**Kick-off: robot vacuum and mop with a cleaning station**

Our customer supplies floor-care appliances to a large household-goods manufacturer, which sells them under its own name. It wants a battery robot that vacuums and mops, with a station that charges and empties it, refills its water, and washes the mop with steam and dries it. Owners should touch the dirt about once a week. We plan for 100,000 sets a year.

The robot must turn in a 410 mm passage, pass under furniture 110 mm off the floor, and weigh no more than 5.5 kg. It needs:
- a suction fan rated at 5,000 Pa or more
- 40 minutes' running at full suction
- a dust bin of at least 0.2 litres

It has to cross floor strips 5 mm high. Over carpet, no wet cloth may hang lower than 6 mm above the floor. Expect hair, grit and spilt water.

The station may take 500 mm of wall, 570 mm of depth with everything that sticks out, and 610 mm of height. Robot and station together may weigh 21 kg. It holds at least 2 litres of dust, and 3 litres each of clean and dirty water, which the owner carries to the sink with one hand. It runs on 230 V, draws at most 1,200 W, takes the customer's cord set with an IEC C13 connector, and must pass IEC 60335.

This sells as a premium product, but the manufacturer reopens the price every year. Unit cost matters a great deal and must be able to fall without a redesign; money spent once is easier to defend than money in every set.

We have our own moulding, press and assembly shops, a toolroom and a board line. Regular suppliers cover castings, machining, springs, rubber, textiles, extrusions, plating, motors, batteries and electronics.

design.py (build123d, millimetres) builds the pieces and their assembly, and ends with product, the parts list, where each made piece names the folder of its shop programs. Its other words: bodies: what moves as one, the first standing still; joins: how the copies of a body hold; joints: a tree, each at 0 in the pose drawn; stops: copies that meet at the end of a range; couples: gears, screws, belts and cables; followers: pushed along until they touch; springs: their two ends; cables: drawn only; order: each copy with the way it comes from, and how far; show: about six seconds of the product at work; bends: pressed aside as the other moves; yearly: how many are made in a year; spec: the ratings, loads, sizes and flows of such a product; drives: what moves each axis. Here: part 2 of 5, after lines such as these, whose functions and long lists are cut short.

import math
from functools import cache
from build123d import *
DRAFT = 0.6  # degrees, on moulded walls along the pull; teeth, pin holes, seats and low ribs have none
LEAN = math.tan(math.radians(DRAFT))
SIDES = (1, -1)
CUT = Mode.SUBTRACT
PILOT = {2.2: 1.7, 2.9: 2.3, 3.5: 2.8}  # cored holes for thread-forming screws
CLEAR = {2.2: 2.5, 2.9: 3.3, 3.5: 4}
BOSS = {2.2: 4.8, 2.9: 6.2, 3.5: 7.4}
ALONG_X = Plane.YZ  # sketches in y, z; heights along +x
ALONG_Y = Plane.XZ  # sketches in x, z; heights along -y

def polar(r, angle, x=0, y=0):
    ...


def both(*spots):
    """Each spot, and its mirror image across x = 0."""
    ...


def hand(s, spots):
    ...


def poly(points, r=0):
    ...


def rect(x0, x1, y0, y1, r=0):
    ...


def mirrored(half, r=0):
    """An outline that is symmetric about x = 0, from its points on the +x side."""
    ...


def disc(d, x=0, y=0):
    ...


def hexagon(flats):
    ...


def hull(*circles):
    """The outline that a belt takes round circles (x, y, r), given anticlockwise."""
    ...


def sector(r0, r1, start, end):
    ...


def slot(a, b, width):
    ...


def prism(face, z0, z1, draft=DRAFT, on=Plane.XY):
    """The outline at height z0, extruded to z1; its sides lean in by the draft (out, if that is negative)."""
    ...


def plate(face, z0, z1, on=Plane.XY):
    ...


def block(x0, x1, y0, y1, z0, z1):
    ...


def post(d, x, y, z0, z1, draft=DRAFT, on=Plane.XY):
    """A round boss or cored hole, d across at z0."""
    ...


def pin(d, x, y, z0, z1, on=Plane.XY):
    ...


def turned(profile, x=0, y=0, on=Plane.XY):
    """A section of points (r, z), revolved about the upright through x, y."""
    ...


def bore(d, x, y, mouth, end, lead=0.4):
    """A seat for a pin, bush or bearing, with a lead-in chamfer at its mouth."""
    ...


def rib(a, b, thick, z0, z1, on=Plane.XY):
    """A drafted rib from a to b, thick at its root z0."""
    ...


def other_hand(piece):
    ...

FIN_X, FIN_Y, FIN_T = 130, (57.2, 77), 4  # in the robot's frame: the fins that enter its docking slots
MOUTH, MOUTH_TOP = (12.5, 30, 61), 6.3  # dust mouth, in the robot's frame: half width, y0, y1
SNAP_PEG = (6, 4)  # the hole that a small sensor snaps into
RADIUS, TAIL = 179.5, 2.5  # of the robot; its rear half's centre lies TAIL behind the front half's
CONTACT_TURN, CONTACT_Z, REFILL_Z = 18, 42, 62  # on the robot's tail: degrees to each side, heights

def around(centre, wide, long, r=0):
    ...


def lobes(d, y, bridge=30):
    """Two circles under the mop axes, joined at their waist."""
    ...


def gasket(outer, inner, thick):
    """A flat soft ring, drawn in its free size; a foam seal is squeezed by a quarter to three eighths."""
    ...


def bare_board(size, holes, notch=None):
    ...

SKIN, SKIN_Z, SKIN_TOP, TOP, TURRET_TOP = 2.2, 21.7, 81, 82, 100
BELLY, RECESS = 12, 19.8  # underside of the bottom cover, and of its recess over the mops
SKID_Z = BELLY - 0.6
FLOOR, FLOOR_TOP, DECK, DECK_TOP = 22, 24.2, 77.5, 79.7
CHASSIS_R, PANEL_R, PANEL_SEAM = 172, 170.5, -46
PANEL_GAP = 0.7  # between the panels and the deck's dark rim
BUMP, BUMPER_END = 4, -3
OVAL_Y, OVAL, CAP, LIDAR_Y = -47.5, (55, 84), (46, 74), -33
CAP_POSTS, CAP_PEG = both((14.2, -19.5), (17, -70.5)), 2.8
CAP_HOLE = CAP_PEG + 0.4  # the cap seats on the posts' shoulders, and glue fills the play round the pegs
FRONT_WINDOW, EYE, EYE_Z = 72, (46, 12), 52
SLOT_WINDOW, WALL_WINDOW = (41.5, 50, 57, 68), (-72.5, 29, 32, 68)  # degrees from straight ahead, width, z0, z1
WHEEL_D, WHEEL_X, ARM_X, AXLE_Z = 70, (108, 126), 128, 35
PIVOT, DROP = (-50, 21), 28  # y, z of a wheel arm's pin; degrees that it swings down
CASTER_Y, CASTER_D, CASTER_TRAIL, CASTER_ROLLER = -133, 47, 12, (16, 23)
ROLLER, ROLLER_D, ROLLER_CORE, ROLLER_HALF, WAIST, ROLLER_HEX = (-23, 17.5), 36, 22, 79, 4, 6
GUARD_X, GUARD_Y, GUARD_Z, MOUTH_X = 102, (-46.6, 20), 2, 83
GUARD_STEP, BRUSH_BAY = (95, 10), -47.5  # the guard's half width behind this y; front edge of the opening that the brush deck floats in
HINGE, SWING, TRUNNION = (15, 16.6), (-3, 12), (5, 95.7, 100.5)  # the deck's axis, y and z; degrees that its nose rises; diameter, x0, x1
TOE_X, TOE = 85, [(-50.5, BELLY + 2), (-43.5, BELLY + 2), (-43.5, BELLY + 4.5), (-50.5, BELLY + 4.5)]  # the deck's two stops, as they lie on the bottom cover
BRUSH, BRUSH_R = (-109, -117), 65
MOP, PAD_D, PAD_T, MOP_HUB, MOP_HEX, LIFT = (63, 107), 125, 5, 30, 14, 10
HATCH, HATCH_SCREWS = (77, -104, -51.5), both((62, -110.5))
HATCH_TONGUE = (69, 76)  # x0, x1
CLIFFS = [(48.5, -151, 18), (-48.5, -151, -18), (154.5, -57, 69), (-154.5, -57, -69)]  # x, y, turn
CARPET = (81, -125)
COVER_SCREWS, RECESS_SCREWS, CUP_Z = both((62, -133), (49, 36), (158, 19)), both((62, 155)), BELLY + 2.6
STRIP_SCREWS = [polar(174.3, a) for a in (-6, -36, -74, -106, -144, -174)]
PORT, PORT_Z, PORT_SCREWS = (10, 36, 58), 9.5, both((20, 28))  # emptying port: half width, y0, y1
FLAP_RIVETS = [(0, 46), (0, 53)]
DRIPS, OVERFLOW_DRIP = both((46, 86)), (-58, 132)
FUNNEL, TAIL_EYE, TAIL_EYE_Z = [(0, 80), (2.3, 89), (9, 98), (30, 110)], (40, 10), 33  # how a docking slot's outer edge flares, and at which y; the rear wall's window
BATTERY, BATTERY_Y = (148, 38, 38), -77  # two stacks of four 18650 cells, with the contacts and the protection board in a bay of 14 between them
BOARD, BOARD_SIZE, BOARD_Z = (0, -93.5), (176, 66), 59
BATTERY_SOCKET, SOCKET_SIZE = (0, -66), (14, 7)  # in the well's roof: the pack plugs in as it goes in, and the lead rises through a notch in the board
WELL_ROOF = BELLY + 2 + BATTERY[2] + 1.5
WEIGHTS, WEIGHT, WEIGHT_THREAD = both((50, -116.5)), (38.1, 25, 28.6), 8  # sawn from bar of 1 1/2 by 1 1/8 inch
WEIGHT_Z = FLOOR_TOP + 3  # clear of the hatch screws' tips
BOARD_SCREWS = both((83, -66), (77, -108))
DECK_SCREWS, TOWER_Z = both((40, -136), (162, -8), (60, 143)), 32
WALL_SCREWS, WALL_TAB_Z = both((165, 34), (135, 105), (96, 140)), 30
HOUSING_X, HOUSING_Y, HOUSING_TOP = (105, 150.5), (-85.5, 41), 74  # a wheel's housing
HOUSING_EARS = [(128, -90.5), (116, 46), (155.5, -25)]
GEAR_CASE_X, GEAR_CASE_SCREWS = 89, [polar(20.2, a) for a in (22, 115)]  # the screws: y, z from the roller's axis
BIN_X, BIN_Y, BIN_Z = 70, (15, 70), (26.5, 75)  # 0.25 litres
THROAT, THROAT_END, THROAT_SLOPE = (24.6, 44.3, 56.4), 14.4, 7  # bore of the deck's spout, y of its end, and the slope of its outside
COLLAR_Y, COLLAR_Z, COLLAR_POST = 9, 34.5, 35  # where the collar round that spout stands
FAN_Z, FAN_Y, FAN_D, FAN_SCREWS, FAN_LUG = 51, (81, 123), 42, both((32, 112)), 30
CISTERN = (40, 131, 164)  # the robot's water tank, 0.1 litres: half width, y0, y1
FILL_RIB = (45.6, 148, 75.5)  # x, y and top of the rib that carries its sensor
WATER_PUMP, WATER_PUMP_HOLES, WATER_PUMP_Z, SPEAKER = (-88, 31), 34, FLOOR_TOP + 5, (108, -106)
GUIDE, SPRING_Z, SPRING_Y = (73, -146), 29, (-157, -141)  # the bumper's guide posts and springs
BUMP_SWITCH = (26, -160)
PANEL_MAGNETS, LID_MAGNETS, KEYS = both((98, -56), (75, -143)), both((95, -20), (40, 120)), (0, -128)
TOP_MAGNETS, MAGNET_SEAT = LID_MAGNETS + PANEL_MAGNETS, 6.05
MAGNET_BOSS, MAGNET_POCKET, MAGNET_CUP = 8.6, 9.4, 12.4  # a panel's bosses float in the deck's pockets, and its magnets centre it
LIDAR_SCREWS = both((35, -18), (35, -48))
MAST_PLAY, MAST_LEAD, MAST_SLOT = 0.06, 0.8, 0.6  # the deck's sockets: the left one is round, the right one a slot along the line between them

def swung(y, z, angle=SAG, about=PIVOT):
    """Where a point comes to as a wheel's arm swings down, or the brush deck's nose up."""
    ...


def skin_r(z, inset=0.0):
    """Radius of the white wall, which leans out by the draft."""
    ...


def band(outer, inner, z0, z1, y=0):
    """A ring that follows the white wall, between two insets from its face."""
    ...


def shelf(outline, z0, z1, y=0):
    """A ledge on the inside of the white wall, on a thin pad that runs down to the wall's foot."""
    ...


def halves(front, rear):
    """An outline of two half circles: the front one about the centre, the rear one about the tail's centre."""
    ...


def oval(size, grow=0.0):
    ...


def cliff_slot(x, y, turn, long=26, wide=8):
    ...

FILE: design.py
# ---------------------------------------------------------------- robot: skin
def window_way(turn, wide, z0, z1, grow=0.0, draft=0):
    """What a slide sweeps as it draws out of a window: straight ahead for the slots, sideways for the wall window."""
    (x0, y0), (x1, y1) = [polar(RADIUS, turn - 90 + s * math.degrees(wide / 2 / RADIUS)) for s in (-1, 1)]
    if abs(turn) < 45:
        return prism(rect(x0 - grow, x1 + grow, z0 - grow, z1 + grow, 2 + grow), 106, RADIUS + 60, draft, ALONG_Y)
    return plate(rect(y1 - grow, y0 + grow, z0 - grow, z1 + grow, 2 + grow), -90, -RADIUS - 60, ALONG_X)


def eye(grow=0.0, size=EYE, z=EYE_Z):
    reach = (size[0] - size[1]) / 2
    return slot((-reach, z), (reach, z), size[1] + 2 * grow)


def bumper_holes():
    ways = [window_way(*SLOT_WINDOW), window_way(-SLOT_WINDOW[0], *SLOT_WINDOW[1:]), window_way(*WALL_WINDOW)]
    return [plate(eye(), RADIUS - 6, RADIUS + 60, ALONG_Y)] + [way - pin(2 * RADIUS - 7, 0, 0, 0, TOP) for way in ways]


def make_bumper():
    with BuildPart() as p:
        add(band(0, SKIN, SKIN_Z, SKIN_TOP))
        fillet(p.edges().filter_by(GeomType.CIRCLE).sort_by(SortBy.RADIUS)[-1], 1)
        add(prism(rect(-200, 200, -200, BUMPER_END + 0.6), SKIN_Z, SKIN_TOP + 1), mode=Mode.INTERSECT)
        add([prism(slot(at, (at[0] * 1.012, at[1] * 1.012), BOSS[2.2]), SKIN_Z, SKIN_Z + 8) & band(0.5, 20, SKIN_Z, SKIN_TOP) for at in STRIP_SCREWS])
        add([pin(PILOT[2.2], *at, SKIN_Z, SKIN_Z + 9) for at in STRIP_SCREWS], mode=CUT)
        seat = [(-4.5, -171), (4.5, -171), (4.5, SPRING_Y[0]), (2.7, SPRING_Y[0]), (2.2, SPRING_Y[0] + 5), (-2.2, SPRING_Y[0] + 5), (-2.7, SPRING_Y[0]), (-4.5, SPRING_Y[0])]
        blades = [poly([(s * GUIDE[0] + x, y) for x, y in seat]) for s in SIDES] + [around((s * BUMP_SWITCH[0], -171), 4, 14) for s in SIDES]  # spring seats and switch flags
        add([s for b in blades for s in shelf(b, SPRING_Z - 0.8, SPRING_Z + 0.8)])
        add(bumper_holes(), mode=CUT)
    return p.part


def make_bumper_strip():
    top, under = SKIN_Z, SKIN_Z - 2.1
    with BuildPart() as p:
        add(turned([(171.5, top), (178.9, top), (178.7, 17), (177.8, 15.5), (176.9, 15.5), (176.7, under), (171.5, under)]))
        add(prism(rect(-200, 200, -200, BUMPER_END + 0.6), top, 15), mode=Mode.INTERSECT)
        add([plate(rect(s * GUIDE[0] - 6, s * GUIDE[0] + 6, -170, GUIDE[1] + 6, 2), under, top) & pin(348, 0, 0, 0, 30) for s in SIDES])
        add([plate(rect(s * GUIDE[0] - 2.75, s * GUIDE[0] + 2.75, GUIDE[1] - 2.5 - BUMP, GUIDE[1] + 2.5, 2), under, top) for s in SIDES], mode=CUT)
        add([pin(CLEAR[2.2], *at, under, top) for at in STRIP_SCREWS], mode=CUT)
    return p.part


def make_front_window():
    with BuildPart() as p:
        low, high = SKIN_Z - 0.7, SKIN_TOP + 1.6
        add(turned([(skin_r(low), low), (skin_r(low, -2.5), low), (RADIUS + 2.5, high - 1), (RADIUS + 1.5, high - 0.1), (RADIUS - 2.6, high), (RADIUS - 2.6, SKIN_TOP + 0.06), (RADIUS, SKIN_TOP)]))
        add(plate(rect(-FRONT_WINDOW / 2, FRONT_WINDOW / 2, low, high), 172, 185, ALONG_Y), mode=Mode.INTERSECT)
        add(prism(eye(1), 183, 176, 12, ALONG_Y), mode=CUT)
    return p.part


def window(*size):
    """A dark pane, flush with the bumper, with a flange behind."""
    z0, z1 = size[2:]
    with BuildPart() as p:
        add(band(0.2, SKIN, z0 - 1, z1 + 1) & window_way(*size, -0.05, DRAFT))
        add(band(SKIN, SKIN + 1.1, z0 - 4, z1 + 4) & window_way(*size, 2.8, DRAFT))
    return p.part


def make_left_slot_window():
    return window(*SLOT_WINDOW)


def make_right_slot_window():
    return other_hand(make_left_slot_window())


def make_wall_window():
    return window(*WALL_WINDOW)


def rear_wall_holes():
    vents = [around((s * (72 + 6 * k), 55), 3, 26) for s in SIDES for k in range(6)]
    holes = [plate(v, -135, -240, ALONG_Y) & band(-60, SKIN + 0.6, 30, 80, TAIL) for v in vents]
    return holes + [pin(12, 0, REFILL_Z, -178.5, -240, ALONG_Y), plate(eye(0, TAIL_EYE, TAIL_EYE_Z), -177.5, -240, ALONG_Y)]


STUD_SEATS = [Pos(0, TAIL) * Rot(0, 0, -s * CONTACT_TURN) * Pos(0, skin_r(CONTACT_Z), CONTACT_Z) * Rot(-90 - DRAFT, 0, 0) for s in SIDES]
STUD_HOLE = 3


def rear_wall_blank():
    with BuildPart() as p:
        add(band(0, SKIN, SKIN_Z, SKIN_TOP, TAIL))
        fillet(p.edges().filter_by(GeomType.CIRCLE).sort_by(SortBy.RADIUS)[-1], 1)
        add(prism(rect(-200, 200, TAIL, 200), SKIN_Z, SKIN_TOP + 1), mode=Mode.INTERSECT)
        add([s for x, y in WALL_SCREWS for s in shelf(slot((x, y), (x * 1.08, y * 1.08), 9), WALL_TAB_Z, WALL_TAB_Z + 2.2, TAIL)])
        add([pin(CLEAR[2.9], *at, FLOOR, 35) for at in WALL_SCREWS] + rear_wall_holes(), mode=CUT)
    return p.part


def make_rear_wall():
    with BuildPart() as p:
        add(rear_wall_blank())
        add([pin(STUD_HOLE, 0, 0, 1, -4).moved(at) for at in STUD_SEATS], mode=CUT)
    return p.part


STUD = [(0, 1), (2.7, 1), (3, 0.7), (3, 0), (1.51, 0), (1.51, -5.7), (1.25, -6), (0, -6)]  # r, z; knurled where it sits in the wall


def make_charge_stud():
    with BuildPart() as p:
        add(turned(STUD))
    return p.part


def panel(y0, y1, magnets):
    with BuildPart() as p:
        add(pin(2 * PANEL_R, 0, 0, DECK_TOP, TOP))
        fillet(p.edges().group_by(Axis.Z)[-1], 0.8)
        add(block(-200, 200, y0, y1, DECK, TOP + 1), mode=Mode.INTERSECT)
        add(plate(oval(OVAL, 0.25), DECK, TOP + 1), mode=CUT)
        add([pin(MAGNET_BOSS, *at, DECK_TOP - 2, DECK_TOP) for at in magnets])
        add([pin(MAGNET_SEAT, *at, DECK_TOP - 2, DECK_TOP) for at in magnets], mode=CUT)
    return p.part


def make_front_panel():
    return panel(-200, PANEL_SEAM - 0.2, PANEL_MAGNETS)


def make_rear_lid():
    return panel(PANEL_SEAM + 0.2, 200, LID_MAGNETS)


def make_lidar_cap():
    with BuildPart() as p:
        add(prism(oval(CAP), TURRET_TOP - 3.5, TURRET_TOP, 3))
        fillet(p.edges().group_by(Axis.Z)[-1], 1.5)
        add([pin(CAP_HOLE, *at, TURRET_TOP - 3.5, TURRET_TOP - 1.1) for at in CAP_POSTS], mode=CUT)
    return p.part


def make_top_deck():
    """Its rim is the dark ring round the white panels."""
    left, right = on_mops(MOP_RODS[0])
    socket, mouth, ends = ROD_D + MAST_PLAY, MAST_TOP + LIFT, [(right[0] + s * MAST_SLOT / 2, right[1]) for s in SIDES]
    with BuildPart() as p:
        add(prism(halves(173, 177), DECK, SKIN_TOP + 0.3))
        add(pin(2 * (PANEL_R + PANEL_GAP), 0, 0, DECK_TOP, TOP), mode=CUT)
        add(plate(rect(-15, 15, PANEL_R - 5, PANEL_R + 5, 3), DECK_TOP - 0.7, TOP), mode=CUT)  # a nail lifts the rear lid here
        add(plate(oval(OVAL), DECK_TOP, TOP) - plate(oval(OVAL, -2), DECK_TOP, TOP))
        add([post(4.6, *at, DECK_TOP, TURRET_TOP - 3.5) for at in CAP_POSTS] + [pin(CAP_PEG, *at, TURRET_TOP - 3.5, TURRET_TOP - 1.3) for at in CAP_POSTS])
        # underneath: screw towers, bosses for the lidar, cups for the magnets, a pocket for the keys, and the sockets of the mops' masts, which are their upper stops
        add([post(11.6, *at, DECK, TOWER_Z) for at in DECK_SCREWS] + [post(BOSS[2.9], *at, DECK, DECK - 6) for at in LIDAR_SCREWS] + [post(MAGNET_CUP, *at, DECK, DECK - 3.4) for at in TOP_MAGNETS])
        add([post(8.6, *at, DECK, mouth) for at in (left, right)] + [prism(around(KEYS, 55, 19, 4), DECK, DECK_TOP - 4.6)])
        add([bore(socket, *left, mouth, DECK, MAST_LEAD), plate(around(KEYS, 50.6, 14.6, 2.3), DECK_TOP - 2.6, DECK_TOP)], mode=CUT)
        add([plate(slot(*ends, socket), mouth + MAST_LEAD, DECK), prism(slot(*ends, socket), mouth + MAST_LEAD, mouth, -45)], mode=CUT)
        add([post(8, *at, DECK_TOP, TOWER_Z + 2) for at in DECK_SCREWS] + [pin(CLEAR[2.9], *at, TOWER_Z, DECK) for at in DECK_SCREWS], mode=CUT)
        add([pin(PILOT[2.9], *at, DECK - 6, DECK_TOP) for at in LIDAR_SCREWS], mode=CUT)
        add([pin(d, *at, DECK_TOP - deep, DECK_TOP) for at in TOP_MAGNETS for d, deep in ((MAGNET_POCKET, 2.1), (MAGNET_SEAT, 4.1))], mode=CUT)
        openings = [disc(34, 0, LIDAR_Y), rect(-BIN_X - 0.6, BIN_X + 0.6, BIN_Y[0] - 0.6, BIN_Y[1] + 0.6, 5), around(KEYS, 20, 6, 1)]
        add([plate(o, DECK - 3, DECK_TOP) for o in openings], mode=CUT)
    return p.part


def hatch_plan(grow=0.0):
    x, y0, y1 = HATCH
    return rect(-x - grow, x + grow, y0 - grow, y1 + grow, 2 + grow).fuse(*[slot((u, v), (u, v + 10), 12 + 2 * grow) for u, v in HATCH_SCREWS]).clean().faces()[0]


def screw_cups(spots):
    """Sunk seats in the belly: what is added, and what is cut."""
    return [post(10, *at, BELLY + 1, BELLY + 5) for at in spots], [s for at in spots for s in (post(6.6, *at, BELLY, CUP_Z), pin(CLEAR[2.9], *at, BELLY, BELLY + 6))]


def make_battery_hatch():
    cups, seats = screw_cups(HATCH_SCREWS)
    with BuildPart() as p:
        edge, top = HATCH[2], BELLY + 2  # two tongues hook its rear edge over the bottom cover
        tongue = poly([(edge - 2.5, top), (edge + 2.6, top), (edge + 3, top + 0.6), (edge + 3, top + 2), (edge - 2.4, top + 2)])
        add([plate(hatch_plan(), BELLY, top)] + cups + [plate(tongue, *[s * x for x in HATCH_TONGUE], ALONG_X) for s in SIDES])
        add(seats + [plate(rect(-66, 66, HATCH[1] + 3, HATCH[2] - 3, 2), BELLY, BELLY + 0.3)], mode=CUT)
    return p.part


def mop_recess(grow=0.0):
    return lobes(132 + 2 * grow, MOP[1], 27 + grow).fuse(rect(-100 - grow, 100 + grow, MOP[1], 200)).clean().faces()[0]


def docking_slots(grow=0.0):
    """Each opens toward the tail as a funnel, and ends where the station's fin stops the robot."""
    half, knee = FIN_T / 2 + 0.25 + grow, FUNNEL[0][1]
    flare = [(FIN_X + half + x, y - grow * x / 12) for x, y in FUNNEL] + [(170, 200), (95, 200), (95, 95), (FIN_X - half - 6, knee + 5 - grow), (FIN_X - half, knee - grow / 2)]
    ends = [(FIN_X, FIN_Y[0] - 0.2 + half - grow), (FIN_X, knee)]
    return [slot(*hand(s, ends), 2 * half).fuse(poly(hand(s, flare))).clean().faces()[0] for s in SIDES]


def tail_recess(grow=0.0):
    return mop_recess(grow).fuse(*docking_slots(grow)).clean().faces()[0]


def recess_relief():
    """Low steps and beads on the ceiling over the mops."""
    ring = lambda d, at: disc(d + 1.2, *at) - disc(d - 1.2, *at)
    crescents = [(disc(130, *at) & rect(-100, 100, 0, 75)).faces()[0] for at in both(MOP)]
    beads = [ring(45, at) for at in both(MOP)] + [ring(12, at) for at in both((31, 96))] + [disc(4, *at) for at in both((31, 96))]
    beads += [sector(35.9, 37.1, 90 - s * 150, 90 + s * 95).moved(Pos(s * MOP[0], MOP[1])) for s in SIDES] + [rect(s * 101, s * 102.2, 62, 128) for s in SIDES]
    land = ((rect(-48, 48, 122, 175) & disc(338)) - [disc(131, *at) for at in both(MOP)]).faces()[0]
    return [plate(c, RECESS - 0.6, RECESS) for c in crescents] + [plate(b, RECESS - 0.4, RECESS) for b in beads] + [plate(land, RECESS - 1, RECESS), plate(mirrored([(4.5, 79), (1, 93)]), RECESS - 1.5, RECESS)]


def port_hole(grow=0.0):
    return rect(-PORT[0] - grow, PORT[0] + grow, PORT[1] - grow, PORT[2] + grow, 2 + grow)


def make_bottom_cover():
    cups, seats = screw_cups(COVER_SCREWS)
    wheel = [(107, 39), (127.5, 39), (127.5, 24), (148.5, 24), (148.5, -58), (121, -58), (121, -43), (107, -43)]
    with BuildPart() as p:
        add(turned([(0, BELLY), (167, BELLY), (171.9, BELLY + 5), (CHASSIS_R, FLOOR), (0, FLOOR)]))
        add(turned([(0, BELLY + 2), (166.2, BELLY + 2), (169.9, BELLY + 5.8), (170, FLOOR), (0, FLOOR)]) - prism(tail_recess(2), BELLY, FLOOR), mode=CUT)
        add(block(-200, 200, -200, BUMPER_END + BUMP + 2, SKIN_Z - 2.4, FLOOR), mode=CUT)  # room for the bumper's strip
        add(cups + [post(24, *CARPET, BELLY + 1, BELLY + 5)])
        # the side brush's raised pad, and the two skids behind the wheels with their docking slots
        add(post(66, *BRUSH, BELLY, BELLY - 1.4, 50) & pin(333, 0, 0, 0, 20))
        skids = [poly([(s * x, y) for x, y in ((118, 45), (170, 45), (170, 125), (104, 125), (104, 60))]) for s in SIDES]
        add([plate(k, SKID_Z, BELLY) & pin(333, 0, 0, 0, 20) for k in skids])
        add(prism(tail_recess(), SKID_Z, RECESS), mode=CUT)
        add(recess_relief())
        # a notch for a nail at the hatch, the blend behind the caster, and dimples in the skids and over the mops
        dimples = [pin(5, *at, SKID_Z, SKID_Z + 0.4) for at in both((127, 51), (153, 51))] + [pin(7, *at, RECESS - 1, RECESS + 0.8) for at in both((80, 85))]
        add([plate(rect(16, 36, -110, -103), BELLY, BELLY + 0.8), post(42, 0, CASTER_Y + 7.5, BELLY, BELLY + 1, 76) & block(-15, 15, CASTER_Y, 0, 0, 20)] + dimples, mode=CUT)
        step_x, step_y = GUARD_STEP[0] + 1, GUARD_STEP[1] + 0.8
        bay = mirrored([(GUARD_X + 1.3, BRUSH_BAY), (GUARD_X + 1.3, step_y), (step_x, step_y), (step_x, GUARD_Y[1] + 0.8)], 1.5)
        openings = [hatch_plan(0.25), disc(CASTER_D + 2.4, 0, CASTER_Y), disc(9, *BRUSH), port_hole(2.1), bay]
        openings += [poly([(s * x, y) for x, y in wheel], 2) for s in SIDES] + [cliff_slot(*c) for c in CLIFFS] + [slot(at, (at[0], at[1] + BUMP), 5.6) for at in STRIP_SCREWS]
        openings += [disc(37, *at) for at in both(MOP)] + [disc(7, *at) for at in DRIPS + both(OVERFLOW_DRIP)] + [disc(CLEAR[2.9], *at) for at in RECESS_SCREWS + PORT_SCREWS]
        add([prism(o, BELLY - 2, FLOOR, 0 if o.area < 40 else DRAFT) for o in openings] + seats + [post(20, *CARPET, BELLY, BELLY + 5, 28)], mode=CUT)
    return p.part


def make_port_plate():
    """The ribbed plate between roller and mops, with the chimney through which the bin is emptied."""
    with BuildPart() as p:
        add(plate(rect(-40, 40, 23, 72, 1.5), PORT_Z, BELLY))
        add(prism(mop_recess(0.3), PORT_Z, BELLY + 1), mode=CUT)
        seat = PORT_Z - 1  # a sloped frame round the flap rides onto the station's gasket
        add([prism(port_hole(1.9), BELLY, BIN_Z[0] - 1.5), prism(rect(-16.8, 16.8, MOUTH[1] - 5.5, MOUTH[2] + 4.5, 7.5), PORT_Z, seat, 45)])
        lattice = [around((0, 0), 1.2, 60).moved(Pos(s * x, 45) * Rot(0, 0, turn)) for s in SIDES for x in range(12, 50, 7) for turn in (30, -30)]
        field = [block(s * 17, s * 38, 34, 70, PORT_Z, PORT_Z + 0.6) - prism(mop_recess(2), PORT_Z - 1, BELLY) for s in SIDES]
        add([f.cut(*[plate(bar, PORT_Z - 1, BELLY) for bar in lattice]) for f in field], mode=CUT)
        add([prism(port_hole(), PORT_Z, BIN_Z[0]), plate(rect(-12, 12, MOUTH[1] + 0.5, MOUTH[2] - 0.5, 2), seat, PORT_Z + 1.6)], mode=CUT)
        strip = [block(s * 17, s * 38, 32, 33, PORT_Z, PORT_Z + 0.6) for s in SIDES] + [block(s * 38, s * 39, 24.5, 33, PORT_Z, PORT_Z + 0.6) for s in SIDES]  # the seam round the screws' strip
        add([pin(CLEAR[2.9], *at, PORT_Z, BELLY) for at in PORT_SCREWS] + strip, mode=CUT)
    return p.part


def make_port_flap():
    """Fixed along its front edge; the station's suction bends it open."""
    with BuildPart() as p:
        extrude(rect(-11.7, 11.7, MOUTH[1] + 0.8, MOUTH[2] - 0.8, 2), 1.5)
        add([pin(2.7, *at, 0, 1.5) for at in FLAP_RIVETS], mode=CUT)
    return p.part


def make_port_gasket():
    return gasket(port_hole(2.9), port_hole(-0.3), 2.2)


# ---------------------------------------------------------------- robot: chassis
def rim_gaps():
    """Where the chassis' front rim is open for the sensors, the springs and the wheel housings."""
    gaps = [rect(-31, 31, -180, -160)] + [around((s * GUIDE[0], -156), 14, 22) for s in SIDES]
    gaps += [around((0, -170), wide, 16).moved(Rot(0, 0, turn)) for s in SIDES for turn, wide in ((s * 44.5, 78), (s * 67, 66))]
    return gaps

def make_chassis():
    cell_x, cell_y = BATTERY[0] / 2 + 1, BATTERY[1] / 2 + 1
    well = lambda grow: around((0, BATTERY_Y), 2 * (cell_x + grow), 2 * (cell_y + grow), 2 + grow)
    rods, nuts = on_mops(*MOP_RODS), on_mops(MOP_SCREW)
    pump = [(WATER_PUMP[0], WATER_PUMP[1] + s * WATER_PUMP_HOLES / 2) for s in SIDES]
    hanging = COVER_SCREWS + HATCH_SCREWS + both(*HOUSING_EARS)
    with BuildPart() as p:
        add(plate(halves(CHASSIS_R, 176.3), FLOOR, FLOOR_TOP))
        rim = turned([(169.2, FLOOR_TOP), (CHASSIS_R, FLOOR_TOP), (171.4, DECK), (169.8, DECK)]) & prism(rect(-200, 200, -200, -20), FLOOR_TOP, DECK)
        add(rim.cut(*[prism(g, FLOOR_TOP, DECK, -DRAFT) for g in rim_gaps()]))
        add([prism(slot(at, (at[0], at[1] + BUMP), 6.4), FLOOR, DECK, -DRAFT) for at in STRIP_SCREWS], mode=CUT)
        # wells for battery, caster and bin
        add([prism(well(2.2), FLOOR, WELL_ROOF + 2.2), prism(well(2.2), FLOOR, BELLY + 2), post(CASTER_D + 6.6, 0, CASTER_Y, FLOOR, 31.2), post(12, 0, CASTER_Y, 31, 40)])
        add([prism(well(0.1), BELLY + 2, WELL_ROOF), post(CASTER_D + 2.2, 0, CASTER_Y, FLOOR, 29), post(7.25, 0, CASTER_Y, 28.5, 40)], mode=CUT)
        add([prism(rect(s * (HATCH_TONGUE[0] - 1), s * 80, BATTERY_Y + 12, HATCH[2]), BELLY + 2, BELLY + 6) for s in SIDES], mode=CUT)  # the hatch's tongues swing in here
        ends = prism(rect(-BIN_X - 2.8, BIN_X + 2.8, BIN_Y[0] - 2.8, BIN_Y[1] + 2.8, 7), FLOOR_TOP, 64) - prism(rect(-BIN_X - 0.4, BIN_X + 0.4, BIN_Y[0] - 0.4, BIN_Y[1] + 0.4, 5), 64, FLOOR_TOP)
        add(ends.cut(prism(rect(-34, 34, 0, 30), FLOOR_TOP, 65, -DRAFT), prism(rect(-65, 65, 60, 80), FLOOR_TOP, 65, -DRAFT), prism(rect(-80, 80, 0, 21), 34, 65, -DRAFT)))
        add([rib((x, 20), (x, 65), 2, FLOOR_TOP, BIN_Z[0]) for x in (-60, -35, 35, 60)])
        # nests for the counterweights, the water tank, the speaker and the bumper's springs
        add([rib((x - 14, y + v), (x + 14, y + v), 2, FLOOR_TOP, top) for x, y in WEIGHTS for v, top in ((WEIGHT[1] / 2 + 1.2, 32), (9.5, WEIGHT_Z), (-9.5, WEIGHT_Z))] + [post(9, *at, FLOOR_TOP, WEIGHT_Z) for at in WEIGHTS])
        x, y, top = FILL_RIB
        add([prism(around((x, y), RIB_TOP, 18), top, FLOOR_TOP, -DRAFT), rib((x, y), (x + 6, y), 2, FLOOR_TOP, 55)])
        x, y0, y1 = CISTERN
        add([rib((s * (x + 0.9), y0 + 5), (s * (x + 0.9), y1 - 15), 2.2, FLOOR_TOP, 40) for s in SIDES] + [rib((-30, y), (30, y), 2.2, FLOOR_TOP, 36) for y in (y0 - 0.9, y1 + 0.9)])
        add(post(31.5, *SPEAKER, FLOOR_TOP, 31) - [post(28.3, *SPEAKER, 31, 29), post(25, *SPEAKER, 29, FLOOR_TOP)])
        for s in SIDES:
            x = s * GUIDE[0]
            add([rib((x - 6, SPRING_Y[1] + 1.05), (x + 6, SPRING_Y[1] + 1.05), 2.2, FLOOR_TOP, 34), pin(5, x, GUIDE[1], SKIN_Z - 2.3, FLOOR)])
            add([rib((x + dx, SPRING_Y[1] - 8), (x + dx, SPRING_Y[1] + 1), 2, FLOOR_TOP, 33) for dx in (-4.9, 4.9)])
        # screw bosses
        standing = [(at, TOWER_Z) for at in DECK_SCREWS] + [(at, FAN_LUG) for at in FAN_SCREWS] + [(at, 28) for at in RECESS_SCREWS] + [(at, WALL_TAB_Z) for at in WALL_SCREWS]
        standing += [(at, WATER_PUMP_Z) for at in pump]
        add([post(BOSS[2.9], *at, FLOOR, BELLY + 5) for at in hanging] + [post(BOSS[2.9], *at, FLOOR, BELLY + 2) for at in PORT_SCREWS])
        add([post(BOSS[2.9], *at, FLOOR_TOP, top) for at, top in standing] + [post(9.4, *at, FLOOR_TOP, BOARD_Z) for at in BOARD_SCREWS])
        add(rib((-6, CASTER_Y + 17), (6, CASTER_Y + 17), 2, 31, BOARD_Z))  # it props the board's front edge
        add([post(8, *at, FLOOR_TOP, ROD_BOSS) for at in rods] + [post(8.4, *at, FLOOR_TOP, NUT_TOP) for at in nuts])
        add([post(5.6, *at, FLOOR, BOARD_Z - 9) for at in BOARD_SCREWS], mode=CUT)
        add([pin(PILOT[2.9], *at, BELLY, BOARD_Z) for at in BOARD_SCREWS] + [pin(PILOT[2.9], *at, BELLY, 33) for at in hanging + PORT_SCREWS + [at for at, _ in standing]], mode=CUT)
        add([bore(ROD_D - 0.04, *at, ROD_BOSS, ROD_SEAT) for at in rods] + [s for at in nuts for s in (pin(4, *at, NUT_TOP - 4, NUT_TOP), post(3.6, *at, FLOOR, NUT_TOP - 4))], mode=CUT)
        # openings in the floor
        toe = TOE[0][0] - 1
        bay = [(TOE_X - 5, BRUSH_BAY), (TOE_X - 5, toe), (TOE_X + 5, toe), (TOE_X + 5, BRUSH_BAY), (102.6, BRUSH_BAY), (102.6, -42.6), (104.2, -42.6), (104.2, 9.3), (45, 9.3), (45, 1), (28.5, 1), (28.5, THROAT_END + 1)]
        wheel = [(107, 39), (148.5, 39), (148.5, -44), (150.8, -44), (150.8, -56), (147.6, -56), (147.6, -61), (107, -61), (107, -56), (104.7, -56), (104.7, -44), (107, -44)]
        openings = [mirrored(bay), port_hole(2.1), disc(14, *CARPET), disc(7, *BRUSH)] + [poly([(s * x, y) for x, y in wheel]) for s in SIDES]
        openings += [cliff_slot(*c, 25.6, 7.6) for c in CLIFFS] + [disc(37, *at) for at in both(MOP)] + [disc(5, *at) for at in DRIPS + [OVERFLOW_DRIP]] + [around(at, *SNAP_PEG) for at in both(BUMP_SWITCH)]
        openings += [disc(2.3, BRUSH[0] + s * 5.5, BRUSH[1]) for s in SIDES] + [around(at, *SNAP_PEG[::-1]) for at in on_mops(LIFT_SWITCH)]
        add([plate(o, FLOOR, FLOOR_TOP) for o in openings] + [pin(4.5, *at, FLOOR, WEIGHT_Z) for at in WEIGHTS] + [plate(around(BATTERY_SOCKET, *SOCKET_SIZE), WELL_ROOF, WELL_ROOF + 3)], mode=CUT)
        # for the brush deck: the bay's side walls, saddles for its trunnions, hooks that stop it as it rises, and the posts of the throat's collar
        stop, (d, x0, _) = swung(*TOE[-1], SWING[1] - SWING[0], HINGE)[1], TRUNNION
        hook = poly([(toe - 2.4, FLOOR_TOP), (toe, FLOOR_TOP), (toe + 0.1, stop), (toe + 5, stop), (toe + 5, stop + 2.2), (toe - 2.2, stop + 2.2)])
        notch = hull((*HINGE, d / 2 + 0.12), (HINGE[0], 0, d / 2 + 0.5))
        for s in SIDES:
            add([rib((s * 105.4, -42), (s * 105.4, 20), 2, FLOOR, BELLY + 2), prism(rect(s * (x0 + 0.3), s * (x0 + 3.6), HINGE[0] - 5, HINGE[0] + 5), FLOOR, BELLY + 2) - plate(notch, -110, 110, ALONG_X)])
            add([plate(hook, -110, 110, ALONG_X) & prism(around((s * TOE_X, toe), 8, 20), FLOOR_TOP, 40), rib((s * TOE_X, toe - 7), (s * TOE_X, toe - 1), 2, FLOOR_TOP, stop)])
            x = s * COLLAR_POST
            add([prism(rect(x - 5, x + 5, COLLAR_Y - 2.2, COLLAR_Y), FLOOR_TOP, 62), rib((x, 2), (x, COLLAR_Y - 1), 2, FLOOR_TOP, 52), rib((x - s * 2.5, COLLAR_Y - 1), (x - s * 2.5, COLLAR_Y + 2.5), 2, FLOOR_TOP, COLLAR_Z)])
    return p.part


def make_counterweight():
    """Two of them keep the caster down when the mops are lifted with wet pads and a full tank, both of which lie behind the axle."""
    with BuildPart() as p:
        Box(*WEIGHT, align=(Align.CENTER, Align.CENTER, Align.MIN))
        add([pin(4, 0, 0, 0, WEIGHT_THREAD), pin(3.3, 0, 0, 0, WEIGHT_THREAD + 3)], mode=CUT)
    return p.part


def make_main_board():
    notch = around((BATTERY_SOCKET[0] - BOARD[0], BOARD_SIZE[1] / 2), 10, 20, 2)
    return bare_board(BOARD_SIZE, [(x - BOARD[0], y - BOARD[1]) for x, y in BOARD_SCREWS], notch)


# ---------------------------------------------------------------- gears and their cases (z along the shafts, from the case's back)
MODULE, PINION, WHEEL, ROLLER_TEETH = 0.7, 12, 48, 30
SHIFT, BACKLASH = 0.35, 0.14
GEAR_W, PINION_W, PIN_D, SHAFT_D = 4, 5, 2.5, 2.3
PIN_Z, PIN_L, ROLLER_PIN_L = 0.8, 18, 12  # the gears' pins stand in blind holes, shut in between case and cover
STAGE = MODULE * (PINION + WHEEL) / 2
CASE_WALL, CASE_H, CASE_R = 2, 17, 20
LEVELS = (2.8, 2.3, 7, 11.6)  # output gear, the two cluster gears, motor pinion
ARM_LINE, MOP_LINE = 168, -29.5  # degrees from the output to the motor
ARM_TRAIN = [polar(k * STAGE, ARM_LINE) for k in range(4)]
MOP_TRAIN = [polar(k * STAGE, MOP_LINE) for k in range(4)]
ROLLER_TRAIN = [(0, 0), polar(MODULE * (PINION + ROLLER_TEETH) / 2, 68)]
ROLLER_LINE = 62
ROLLER_TRAIN.append(polar(STAGE, ROLLER_LINE, *ROLLER_TRAIN[1]))
ROLLER_CASE_H, ROLLER_LEVELS = 11.8, (2.3, 2.3, 6.6)
ARM_PIVOT = (PIVOT[0], PIVOT[1] - AXLE_Z)
HORN, SPRING_X, SPRING_END = (-62, 32.5), 137, 26  # the arm's spring peg; x and rear post of its spring
ARM_SCREWS = [polar(22, 55), polar(22, 78, *ARM_TRAIN[1]), polar(16.5, 245, *ARM_TRAIN[3])]
ROLLER_SCREWS = [polar(22, 185, *ROLLER_TRAIN[1]), polar(23.5, 5, *ROLLER_TRAIN[1]), polar(16.5, 70, *ROLLER_TRAIN[2])]


def beside_line(along, across):
    return polar(across, MOP_LINE + 90, *polar(along, MOP_LINE))


def on_mops(*spots):
    """Spots of the left mop's gear case, on both sides of the robot."""
    return both(*[(MOP[0] + x, MOP[1] + y) for x, y in spots])


MOP_RODS, MOP_SCREW = [beside_line(11, 27), beside_line(52, -24)], beside_line(24, 28)  # the mast that guides the case, close beside the lead screw; the rod that keeps it from turning
LIFT_SWITCH = (MOP_TRAIN[3][0] + 21.7, MOP_TRAIN[3][1])
MOP_SCREWS = [beside_line(-22, 0), beside_line(30, -22), beside_line(44, 22)]
ROD_D, ROD_SEAT, ROD_BOSS, MAST_TOP, BUSH = 4, 24, 32, 60, (7, 3)  # heights in the robot; the bushes' diameter and length
NUT_TOP, LIFT_SEAT = 36.5, 1.4  # the last: wall under the heads of the lift motor's screws


def teeth(count):
    """An involute gear's outline, with a tooth on +x. Pinions are shifted out and wheels in by the same amount."""
    shift, pitch = SHIFT if count == PINION else -SHIFT, MODULE * count / 2
    base, tip, root = pitch * math.cos(math.radians(20)), pitch + MODULE * (0.9 + shift), pitch - MODULE * (1.2 - shift)
    involute = lambda r: math.tan(math.acos(base / r)) - math.acos(base / r)
    thick = MODULE * (math.pi / 2 + 2 * shift * math.tan(math.radians(20))) - BACKLASH / 2
    half = lambda r: math.degrees(thick / (2 * pitch) + involute(pitch) - involute(max(r, base)))
    radii, edges = (root, root + 0.55 * (tip - root), tip), []
    for k in range(count):
        at, step = k * 360 / count, 360 / count
        edges += [Edge.make_three_point_arc(*[polar(r, at - half(r)) for r in radii]), Edge.make_line(polar(tip, at - half(tip)), polar(tip, at + half(tip))),
                  Edge.make_three_point_arc(*[polar(r, at + half(r)) for r in radii[::-1]]), Edge.make_line(polar(root, at + half(root)), polar(root, at + step - half(root)))]
    return Face(Wire(edges))


def flatted(d, over, flats=1):
    """A shaft's section with one flat, or two."""
    return (disc(d) & rect(-d, d, -over / 2 if flats == 2 else -d, over / 2 if flats == 2 else over - d / 2)).faces()[0]


def dish(inner, outer, z0, z1):
    """Cores a gear's web out to an even wall."""
    return pin(outer, 0, 0, z0, z1) - pin(inner, 0, 0, z0, z1)


def make_motor_pinion():
    with BuildPart() as p:
        extrude(teeth(PINION), PINION_W, dir=(0, 0, 1))
        add(plate(flatted(SHAFT_D - 0.06, 1.96), 0, PINION_W), mode=CUT)
    return p.part


def make_cluster_gear():
    with BuildPart() as p:
        add([plate(teeth(PINION), 0, PINION_W), plate(teeth(WHEEL), PINION_W, PINION_W + GEAR_W)])
        add([pin(PIN_D + 0.1, 0, 0, 0, PINION_W + GEAR_W), dish(7, 27, PINION_W + 2, PINION_W + GEAR_W)], mode=CUT)
    return p.part


def make_axle_gear():
    z, end = LEVELS[0], WHEEL_X[0] + 4.5 - ARM_X
    with BuildPart() as p:
        add([plate(teeth(WHEEL), z, z + GEAR_W), post(10.5, 0, 0, z, 0, 2), pin(8.02, 0, 0, -5, 0), prism(flatted(7.9, 6, 2), -5, end)])
        add([post(PIN_D + 0.22, 0, 0, z + GEAR_W, -1), post(PILOT[2.9] + 0.1, 0, 0, end, 0), dish(8, 27, z + 2, z + GEAR_W)], mode=CUT)
    return p.part


def make_mop_gear():
    z = LEVELS[0]
    with BuildPart() as p:
        add([plate(teeth(WHEEL), z, z + GEAR_W), post(23.2, 0, 0, z, 0, 2), pin(19.95, 0, 0, -7, 0)])
        add([prism(hexagon(MOP_HEX + 0.2), -7, z), pin(MAGNET_SEAT, 0, 0, z, z + 2), dish(10, 27, z + 2, z + GEAR_W)], mode=CUT)
    return p.part


def make_roller_gear():
    z = ROLLER_LEVELS[0]
    with BuildPart() as p:
        add([plate(teeth(ROLLER_TEETH), z, z + GEAR_W), pin(14.5, 0, 0, 0, z), pin(12.03, 0, 0, -5, 0)])
        add(prism(hexagon(ROLLER_HEX + 0.35).moved(Rot(0, 0, 30)), -5, z + 1.5), mode=CUT)
    return p.part


def case_outline(circles, screws):
    return hull(*circles).fuse(*[disc(BOSS[2.2] + 0.8, *at) for at in screws]).clean().faces()[0]


def motor_screws(at, line, apart=17):
    return [polar(s * apart / 2, line + 90, *at) for s in SIDES]


def motor_holes(at, line, z0, z1, apart=17):
    return [pin(7.1 if apart == 17 else 10.1, *at, z0, z1)] + [pin(2.8, *spot, z0, z1) for spot in motor_screws(at, line, apart)]


def gear_case(circles, screws, bearing, high=CASE_H):
    """A tray with screw bosses round its rim, and a seat behind it for the output's ball bearing (outside diameter, width)."""
    with BuildPart() as p:
        add([prism(hull(*circles), high, 0), post(bearing[0] + 4, 0, 0, 0, -bearing[1])] + [post(BOSS[2.2] + 0.8, *at, high, high - 8) for at in screws])
        add(prism(hull(*[(x, y, r - 1.8) for x, y, r in circles]), high, CASE_WALL), mode=CUT)
        add([bore(bearing[0] + 0.05, 0, 0, -bearing[1], 0), post(bearing[0] - 3, 0, 0, 0, CASE_WALL, 2)] + [pin(PILOT[2.2], *at, high - 7, high) for at in screws], mode=CUT)
    return p.part


def pin_seats(spots, mouths, end=PIN_Z):
    return [bore(PIN_D - 0.03, *at, z, end, 0.3) for at, z in zip(spots, mouths)]


CASE_MOUTHS, COVER_MOUTHS = (CASE_WALL, LEVELS[2] - 0.2), (LEVELS[0] + GEAR_W + 0.3, LEVELS[1] + PINION_W + GEAR_W + 0.2, CASE_H - 0.8)  # tops of the pins' bosses


def straight_case(train, line, motor_r):
    """Circles round a straight train: each is met on both sides, but the first and the last."""
    middle = lambda s: (*polar(s * 0.05, line + 90, *train[2]), CASE_R)
    return [(*train[0], CASE_R), middle(-1), (*train[3], motor_r), middle(1)]


ARM_CIRCLES = straight_case(ARM_TRAIN, ARM_LINE, 14.5)[:3] + [(*ARM_PIVOT, 6)]
MOP_CIRCLES = straight_case(MOP_TRAIN, MOP_LINE, 14.5)
ROLLER_CIRCLES = [(0, 0, 13.2), (*polar(0.05, -30, *ROLLER_TRAIN[1]), CASE_R), (*ROLLER_TRAIN[2], 14.5), (*polar(0.05, 150, *ROLLER_TRAIN[1]), CASE_R)]


# ---------------------------------------------------------------- wheel modules
@cache
def make_left_wheel_arm():
    inboard = HOUSING_X[0] + 2.4 - ARM_X
    with BuildPart() as p:
        add(gear_case(ARM_CIRCLES, ARM_SCREWS, (16, 5)))
        add([post(6, *ARM_TRAIN[2], 1, CASE_MOUTHS[1]), post(9.6, *ARM_PIVOT, 0, inboard), post(9.4, *ARM_PIVOT, 1, CASE_H)])
        horn = hull((*HORN, 3), (HORN[0] - 2, 25, 3), (HORN[0] + 12, 25.5, 1)) - hull(*[(x, y, r - 1) for x, y, r in ARM_CIRCLES])
        add([plate(horn.faces()[0], CASE_H - 2.5, CASE_H), post(3.6, *HORN, CASE_H - 2, 4)])
        add(pin_seats(ARM_TRAIN[1:3], CASE_MOUTHS) + motor_holes(ARM_TRAIN[3], ARM_LINE, 0, CASE_WALL), mode=CUT)
        add(post(4.15, *ARM_PIVOT, inboard, CASE_H, -DRAFT), mode=CUT)
    return p.part


@cache
def make_left_arm_cover():
    top = CASE_H + CASE_WALL
    with BuildPart() as p:
        add(plate(case_outline(ARM_CIRCLES, ARM_SCREWS), CASE_H, top))
        add([post(6, *at, CASE_H, z) for at, z in zip(ARM_TRAIN, COVER_MOUTHS)] + [pin(8, *ARM_PIVOT, top, top + 1.2)])
        add([pin(6, *at, top, top + 0.7) for at in ARM_TRAIN[:3]])
        add(pin_seats(ARM_TRAIN, COVER_MOUTHS, PIN_Z + PIN_L + 0.1) + [post(4.25, *ARM_PIVOT, CASE_H, top + 1.2)], mode=CUT)
        add([pin(CLEAR[2.2], *at, CASE_H, top) for at in ARM_SCREWS] + [pin(4.5, *at, top - 0.8, top) for at in ARM_SCREWS], mode=CUT)
    return p.part


def housing_holes(outboard, side=1):
    """Seats of the arm's pin; the edges of the chassis' floor stand before both its ends."""
    x = [side * v for v in ((HOUSING_X[1] - 3.5, 200) if outboard else (HOUSING_X[0] + 3.5, 60))]
    window = poly([(-81, 12), (-55.5, 12), (-55.5, 34.5), (-34.5, 34.5), (-34.5, 64.5), (-81, 64.5)], 4)  # the motor comes up through its open end
    return [pin(3.97, *PIVOT, *x, ALONG_X)] + ([] if outboard else [plate(window, *x, ALONG_X)])


DROP_SWITCH = (133, -70)


@cache
def make_left_wheel_housing():
    (x0, x1), (y0, y1), ceiling = HOUSING_X, HOUSING_Y, HOUSING_TOP - 2
    horn_y = swung(HORN[0], AXLE_Z + HORN[1], DROP)[0]
    with BuildPart() as p:
        add(prism(rect(x0, x1, y0, y1, 4), FLOOR_TOP, HOUSING_TOP))
        add([plate(slot(at, (min(max(at[0], x0 + 5), x1 - 3), min(max(at[1], y0 + 3), y1 - 3)), 8.4), FLOOR_TOP, FLOOR_TOP + 2.2) for at in HOUSING_EARS])
        add(prism(rect(x0 + 2, x1 - 2, y0 + 2, y1 - 2, 2), FLOOR_TOP, ceiling), mode=CUT)
        add([prism(rect(x, x + 2, PIVOT[0] - 5, PIVOT[0] + 5), FLOOR_TOP, PIVOT[1] - 4.5) for x in (x0, x1 - 2)])
        add(prism(rect(140, 160, -75, PIVOT[0] - 5.5), FLOOR_TOP, 32) & prism(cliff_slot(*CLIFFS[2], 60, 14), FLOOR_TOP, 32), mode=CUT)  # clears a cliff sensor
        # the arm's upper and lower stops, and the spring's post
        arm = prism(hull(*ARM_CIRCLES), ARM_X + CASE_H, ARM_X, on=ALONG_X).moved(Pos(0, 0, AXLE_Z))
        add([rib((ARM_X + 2, -7), (ARM_X + 2, 3), 2.2, ceiling, AXLE_Z + 15) - arm, rib((ARM_X + CASE_H - 3.5, horn_y + 5), (ARM_X + CASE_H + 0.5, horn_y + 5), 2.2, ceiling, 66), post(4.1, SPRING_X, SPRING_END, ceiling, 62)])
        add([pin(CLEAR[2.9], *at, FLOOR, 30) for at in HOUSING_EARS] + [plate(around(DROP_SWITCH, *SNAP_PEG), ceiling, HOUSING_TOP)] + housing_holes(True) + housing_holes(False), mode=CUT)
    return p.part


def make_right_wheel_arm():
    return other_hand(make_left_wheel_arm())


def make_right_arm_cover():
    return other_hand(make_left_arm_cover())


def make_right_wheel_housing():
    return other_hand(make_left_wheel_housing())


RIM_D, LUG_COUNT = 61, 16


def make_wheel_hub():
    z0, z1 = (x - ARM_X for x in WHEEL_X)
    with BuildPart() as p:
        r = RIM_D / 2
        add(turned([(1.65, z0 + 2.5), (3.3, z0 + 2.5), (3.4, z0), (r - 0.2, z0), (r, z1), (r - 1.8, z1), (r - 2.3, z0 + 2), (6.2, z0 + 2), (6, -6.2), (5.2, -6.2), (5.2, -5), (1.65, -5)]))
        add([rib(polar(5.5, a), polar(r - 1.5, a), 1.4, z0 + 1, -8) for a in range(0, 360, 60)])
        add(prism(flatted(8.05, 6.1, 2), -5, z0 + 4.5), mode=CUT)
    return p.part


def make_tyre():
    """Its bore is drawn in its free size, 2 % under the rim."""
    z0, z1 = (x - ARM_X for x in WHEEL_X)
    r, middle = WHEEL_D / 2, (z0 + z1) / 2
    with BuildPart() as p:
        add(turned([(RIM_D / 2 - 0.9, z0), (r - 1, z0), (r - 0.1, z0 + 1), (r, middle), (r - 0.1, z1 - 1), (r - 1, z1), (RIM_D / 2 - 0.7, z1)]))
        notch = rect(r - 2.2, r + 1, -2, 2)
        add([prism(notch.moved(Rot(0, 0, (k + turn) * 360 / LUG_COUNT)), z, end, 2) for k in range(LUG_COUNT) for turn, z, end in ((0.25, z0, middle - 1), (0.75, z1, middle + 1))], mode=CUT)
    return p.part


def coil(outer, wire, length):
    with BuildPart() as p:
        Cylinder(outer / 2, length, align=(Align.CENTER, Align.CENTER, Align.MIN))
        Hole(outer / 2 - wire)
    return p.part


HORN_AT = swung(HORN[0], AXLE_Z + HORN[1])
ARM_SPRING = (7, 0.9, round(SPRING_END - 2 - HORN_AT[0] - 1.75, 1))  # outside diameter, wire, fitted length; it gives 15 N at the tyre
BUMPER_SPRING = (7, 0.5, SPRING_Y[1] - SPRING_Y[0])


def make_arm_spring():
    return coil(*ARM_SPRING)


def make_bumper_spring():
    return coil(*BUMPER_SPRING)


# ---------------------------------------------------------------- caster, about its swivel
def caster_axle_hole(side):
    return pin(2.94, CASTER_TRAIL, CASTER_ROLLER[0] / 2, side * 11, side * 60, ALONG_X)


def make_caster_fork():
    half = CASTER_ROLLER[1] / 2 + 0.3
    with BuildPart() as p:
        r = CASTER_D / 2
        add(turned([(2, 10), (r - 2.5, 10), (r - 0.2, 12.5), (r, 27), (r - 1.4, 27), (r - 1.7, 13.2), (r - 3, 12), (5.2, 12), (5, 29), (3.5, 29), (3.4, 40.2), (1.1, 40.2), (1.2, 30), (1.7, 30)]))
        add([prism(rect(s * half, s * (half + 2.2), CASTER_TRAIL - 5, CASTER_TRAIL + 3.8), 10.5, 4.5) for s in SIDES])
        add(prism(mirrored([(5, 3.6), (half, 4.9), (half, 18.3), (4, 20.3)]), 9, 18.5) & pin(CASTER_D - 3.2, 0, 0, 0, 30).fuse(pin(CASTER_D + 2, 0, 0, 0, 9.5)), mode=CUT)
        add([caster_axle_hole(s) for s in SIDES], mode=CUT)
    return p.part


def make_caster_roller():
    d, half = CASTER_ROLLER[0], CASTER_ROLLER[1] / 2
    with BuildPart() as p:
        with BuildSketch(Plane.XZ):
            with BuildLine():
                Polyline((d / 2 - 2.2, half), (1.68, half), (1.56, 0), (1.68, -half), (d / 2 - 2.2, -half))
                ThreePointArc((d / 2 - 2.2, -half), (d / 2, 0), (d / 2 - 2.2, half))
            make_face()
        revolve(axis=Axis.Z)
        add([post(9, 0, 0, s * half, s * 1.2, 1) - post(5.6, 0, 0, s * 1.2, s * half, 1) for s in SIDES], mode=CUT)
    return p.part


# ---------------------------------------------------------------- main roller
TUNNEL_R, TUNNEL_Z, TUNNEL_X = ROLLER_D / 2 + 1.2, 12, (-94, 80.5)
HOOK_X, BAR_Z, GUARD_PEGS = (96.5, 100.5), 15, both((80, 5))  # the guard hooks over two bars at the deck's front, and stands on two pegs behind
LUG_X, LUG_TOP = (33, 41), TUNNEL_Z + 2  # the deck's lugs, which the latch's bolts lie on
IDLE_CAP = (-88, -80, 24)  # x0, x1, diameter


def tunnel(grow, x0, x1):
    """The roller's arch."""
    r, (y, z) = TUNNEL_R + grow, ROLLER
    with BuildSketch() as arch:
        with BuildLine():
            Polyline((y - r, z + 0.7), (y - r - 0.1, TUNNEL_Z), (y + r + 0.1, TUNNEL_Z), (y + r, z + 0.7))
            ThreePointArc((y + r, z + 0.7), (y, z + r), (y - r, z + 0.7))
        make_face()
    return plate(arch.face(), -110, 110, ALONG_X) & prism(rect(x0, x1, -60, 20), TUNNEL_Z, 45)


def saddle(d, x0, x1):
    """A notch for a shaft, open downward."""
    y, z = ROLLER
    return plate(hull((y, z, d / 2), (y, -10, d / 2 + 0.5)), x0, x1, ALONG_X)


def throat_hole(beyond=0):
    grow = beyond * LEAN
    return prism(rect(-THROAT[0] - grow, THROAT[0] + grow, THROAT[1] - grow, THROAT[2] + grow, 2 + grow), -THROAT_END - beyond, 6, on=ALONG_Y)


def gear_case_pilots(end=GEAR_CASE_X):
    return [pin(PILOT[2.2], ROLLER[0] + y, ROLLER[1] + z, GEAR_CASE_X - 5.5, end, ALONG_X) for y, z in GEAR_CASE_SCREWS]


def make_roller_deck():
    """It floats on two trunnions behind the roller, and carries the roller, its drive and the guard. Its spout slides in and out of the throat's gasket."""
    (x0, x1), (d, wing, tip), end = TUNNEL_X, TRUNNION, THROAT_END
    front, back = [ROLLER[0] + s * (TUNNEL_R + 2.1) for s in (-1, 1)]
    down = lambda y, z: (y, z - (end - y) * math.tan(math.radians(THROAT_SLOPE)))
    hood = poly([(-22, TUNNEL_Z), (back + 0.1, TUNNEL_Z), down(back + 0.4, 42.4), (end, 42.4), (end - 0.2, 60.6), down(-6, 60.6), (-21.6, 50)])
    chimney = poly([(-20, ROLLER[1]), (back - 2.15, ROLLER[1]), (back - 2.6, THROAT[2] - 0.3), (-6, THROAT[2] - 0.5), (-19.7, 48.8)])
    with BuildPart() as p:
        add([tunnel(2, x0 - 2, GEAR_CASE_X - 0.5), plate(hood, -40, 40, ALONG_X) & prism(rect(-27.3, 27.3, -30, 30), TUNNEL_Z, 70)])
        add([tunnel(0, x0, x1), tunnel(0, x1 + 2.6, 110), plate(chimney, -40, 40, ALONG_X) & prism(rect(-25.2, 25.2, -30, 30), ROLLER[1], 70)], mode=CUT)
        add(rib((-85.5, -44), (-85.5, -2), 2.4, 39, TUNNEL_Z) & tunnel(1, x0, x1))
        bosses = [(ROLLER[0] + y, ROLLER[1] + z) for y, z in GEAR_CASE_SCREWS]
        add([plate(rect(y - 2.4, y + 2.4, z - 2.6, z + 2.8), x1 + 1.5, GEAR_CASE_X, ALONG_X) for y, z in bosses[1:]])
        add([plate(poly([(y - 2.3, TUNNEL_Z), (y + 2.5, TUNNEL_Z), (y + 2.3, z + 3), (y - 2.5, z + 3)]), x1 + 1.5, GEAR_CASE_X, ALONG_X) for y, z in bosses[:1]])
        for s in SIDES:
            plan = hand(s, [(72, back - 1), (87.5, back - 1), (wing, 5), (wing, 19), (84, 19), (72, 4)])
            add([plate(poly(plan), TUNNEL_Z, LUG_TOP), plate(rect(s * LUG_X[0], s * LUG_X[1], back - 1, 7, 1), TUNNEL_Z, LUG_TOP), block(s * 86, s * (HOOK_X[1] + 1), front, front + 2, TUNNEL_Z, BAR_Z)])
            add([rib((s * 86, back - 1), (s * 86, HINGE[0]), 2.4, TUNNEL_Z, 19), rib((s * 85, HINGE[0]), (s * (wing - 1), HINGE[0]), 2.4, TUNNEL_Z, 19), block(s * (wing - 2.2), s * wing, 11.5, 18.5, TUNNEL_Z, 20)])
            add(turned([(u, s * x) for u, x in ((0, wing - 1), (d / 2, wing - 1), (d / 2, tip - 0.5), (d / 2 - 0.5, tip), (0, tip))], *HINGE, ALONG_X))
            toe, gusset = [swung(*at, -SWING[0], HINGE) for at in TOE], [(front - 0.05, TUNNEL_Z), (front + 1, TUNNEL_Z), (front + 1, 18), (front - 0.15, 18)]
            add([plate(poly(section), s * TOE_X - 3, s * TOE_X + 3, ALONG_X) for section in (toe, gusset)])
        add([saddle(IDLE_CAP[2] + 0.2, -88, -83), saddle(13, 79, 84), throat_hole()] + gear_case_pilots() + [pin(3.3, *at, TUNNEL_Z, LUG_TOP) for at in GUARD_PEGS], mode=CUT)
    return p.part


def make_throat_collar():
    """y runs up from its foot."""
    return gasket(rect(-40, 40, 0, 33, 3), rect(-27.8, 27.8, 40.6 - COLLAR_Z, 61.8 - COLLAR_Z, 1), 2)


def make_throat_gasket():
    """Its face seals on the bin, and its bore wipes the deck's spout."""
    return gasket(rect(-34, 34, 1.5, 32.5, 4), rect(-26.2, 26.2, 43 - COLLAR_Z, 59.3 - COLLAR_Z, 1), 6)


def make_roller_gear_case():
    with BuildPart() as p:
        add(gear_case(ROLLER_CIRCLES, ROLLER_SCREWS, (21, 5), ROLLER_CASE_H))
        add(pin_seats(ROLLER_TRAIN[1:2], CASE_MOUTHS) + motor_holes(ROLLER_TRAIN[2], ROLLER_LINE, 0, CASE_WALL, 16) + [pin(CLEAR[2.2], *at, 0, CASE_WALL) for at in GEAR_CASE_SCREWS], mode=CUT)
    return p.part


def make_roller_gear_cover():
    top = ROLLER_CASE_H + CASE_WALL
    with BuildPart() as p:
        add(plate(case_outline(ROLLER_CIRCLES, ROLLER_SCREWS), ROLLER_CASE_H, top))
        add(pin(6, *ROLLER_TRAIN[1], ROLLER_CASE_H - 0.3, ROLLER_CASE_H))
        add(pin_seats(ROLLER_TRAIN[1:2], [ROLLER_CASE_H - 0.3], PIN_Z + ROLLER_PIN_L + 0.1) + [pin(4, *ROLLER_TRAIN[2], ROLLER_CASE_H, ROLLER_CASE_H + 0.8)], mode=CUT)
        add([pin(CLEAR[2.2], *at, ROLLER_CASE_H, top) for at in ROLLER_SCREWS] + [pin(4.5, *at, top - 0.8, top) for at in ROLLER_SCREWS], mode=CUT)
    return p.part


def make_roller_core():
    """About the x axis: two fluted barrels, a waist for the cutter, a journal and a hexagon."""
    r, end = ROLLER_CORE / 2, ROLLER_HALF
    half = [(2.8, WAIST - 0.3), (r, WAIST), (r, end - 0.4)]
    with BuildPart() as p:
        add(turned([(0, IDLE_CAP[0] + 1.9), (2.5, IDLE_CAP[0] + 2), (3, IDLE_CAP[0] + 2.5), (3, -end - 0.6)] + [(a, -b) for a, b in half[::-1]] + half + [(0, end + 1)], on=ALONG_X))
        add(plate(hexagon(ROLLER_HEX).moved(Rot(0, 0, 30)), end, GEAR_CASE_X, ALONG_X) & turned([(0, 70), (6, 70), (6, GEAR_CASE_X - 1.2), (0, GEAR_CASE_X - 0.4)], on=ALONG_X))
        add([prism(rect(s * (5.8 + 14.7 * k), s * (18.4 + 14.7 * k), u * 1.1, u * 14), v * r, v * 1.2, 1) for s in SIDES for k in range(5) for u in SIDES for v in SIDES], mode=CUT)
    return p.part


BITE = 0.9  # the floor bends the bristles' tips by so much
TWIST, SLEEVE_D, SLEEVE_L = 80, 27, ROLLER_HALF - WAIST - 0.5
SLEEVE_BORE = ROLLER_CORE - 0.9  # in its free size: stretched on, it carries five times the motor's peak torque


def spiral(section, z0, z1):
    """A section that winds along a sleeve."""
    start = section.moved(Pos(0, 0, z0) * Rot(0, 0, TWIST * z0 / SLEEVE_L))
    return Solid.extrude_linear_with_rotation(start, (0, 0, z0), (0, 0, z1 - z0), TWIST * (z1 - z0) / SLEEVE_L)

@cache
def make_left_sleeve():
    with BuildPart() as p:
        add(pin(SLEEVE_D, 0, 0, 0, SLEEVE_L))
        add([spiral(rect(SLEEVE_D / 2 - 1, ROLLER_D / 2 - 0.3, -0.7, 0.7).moved(Rot(0, 0, turn)), 1, SLEEVE_L - 1) for turn in (100, 280)])
        add([spiral(rect(SLEEVE_D / 2 - 1.2, SLEEVE_D / 2 + 1, -0.75, 0.75).moved(Rot(0, 0, turn)), 2, SLEEVE_L - 2) for turn in (10, 190)], mode=CUT)
        add(pin(SLEEVE_BORE, 0, 0, 0, SLEEVE_L), mode=CUT)
    return p.part


def make_right_sleeve():
    return other_hand(make_left_sleeve())


@cache
def make_left_bristles():
    with BuildPart() as p:
        add(spiral(rect(SLEEVE_D / 2 - 1.2, ROLLER[1] + BITE, -0.75, 0.75).moved(Rot(0, 0, 10)), 2, SLEEVE_L - 2))
    return p.part


def make_right_bristles():
    return other_hand(make_left_bristles())


def make_idle_cap():
    long, r = IDLE_CAP[1] - IDLE_CAP[0], IDLE_CAP[2] / 2
    with BuildPart() as p:
        add(turned([(0, 0), (r - 0.1, 0), (r, long), (r - 1.8, long), (r - 2, 1.7), (5, 1.7), (4.9, long), (3.4, long), (3.1, long - 0.4), (3.1, 1.7), (0, 1.7)]))
    return p.part


LIP_Y, LIP = -3.1, (1.5, 7)  # back of the rubber lip behind the mouth; its thickness and height
LATCH_Y, LATCH_Z, LATCH_KEY, LATCH_TRAVEL = 12.5, LUG_TOP + 0.1, (-18, 2), 7  # the key: centres of its round ends
LATCH_PEGS, LATCH_PEG_TOP = both((52, LATCH_Y)), LATCH_Z + 2.2
LATCH_SPRING, LATCH_SPRING_AT = (4, 0.4, 19), (17, LATCH_Y, 11.8)
CUTTER_Y, CUTTER_Z, CUTTER_T = -9, ROLLER[1] - 4.5, 0.76
CUTTER, CUTTER_BEVEL = (3, -16, 3.5), 25  # half width, y of edge and heel; degrees
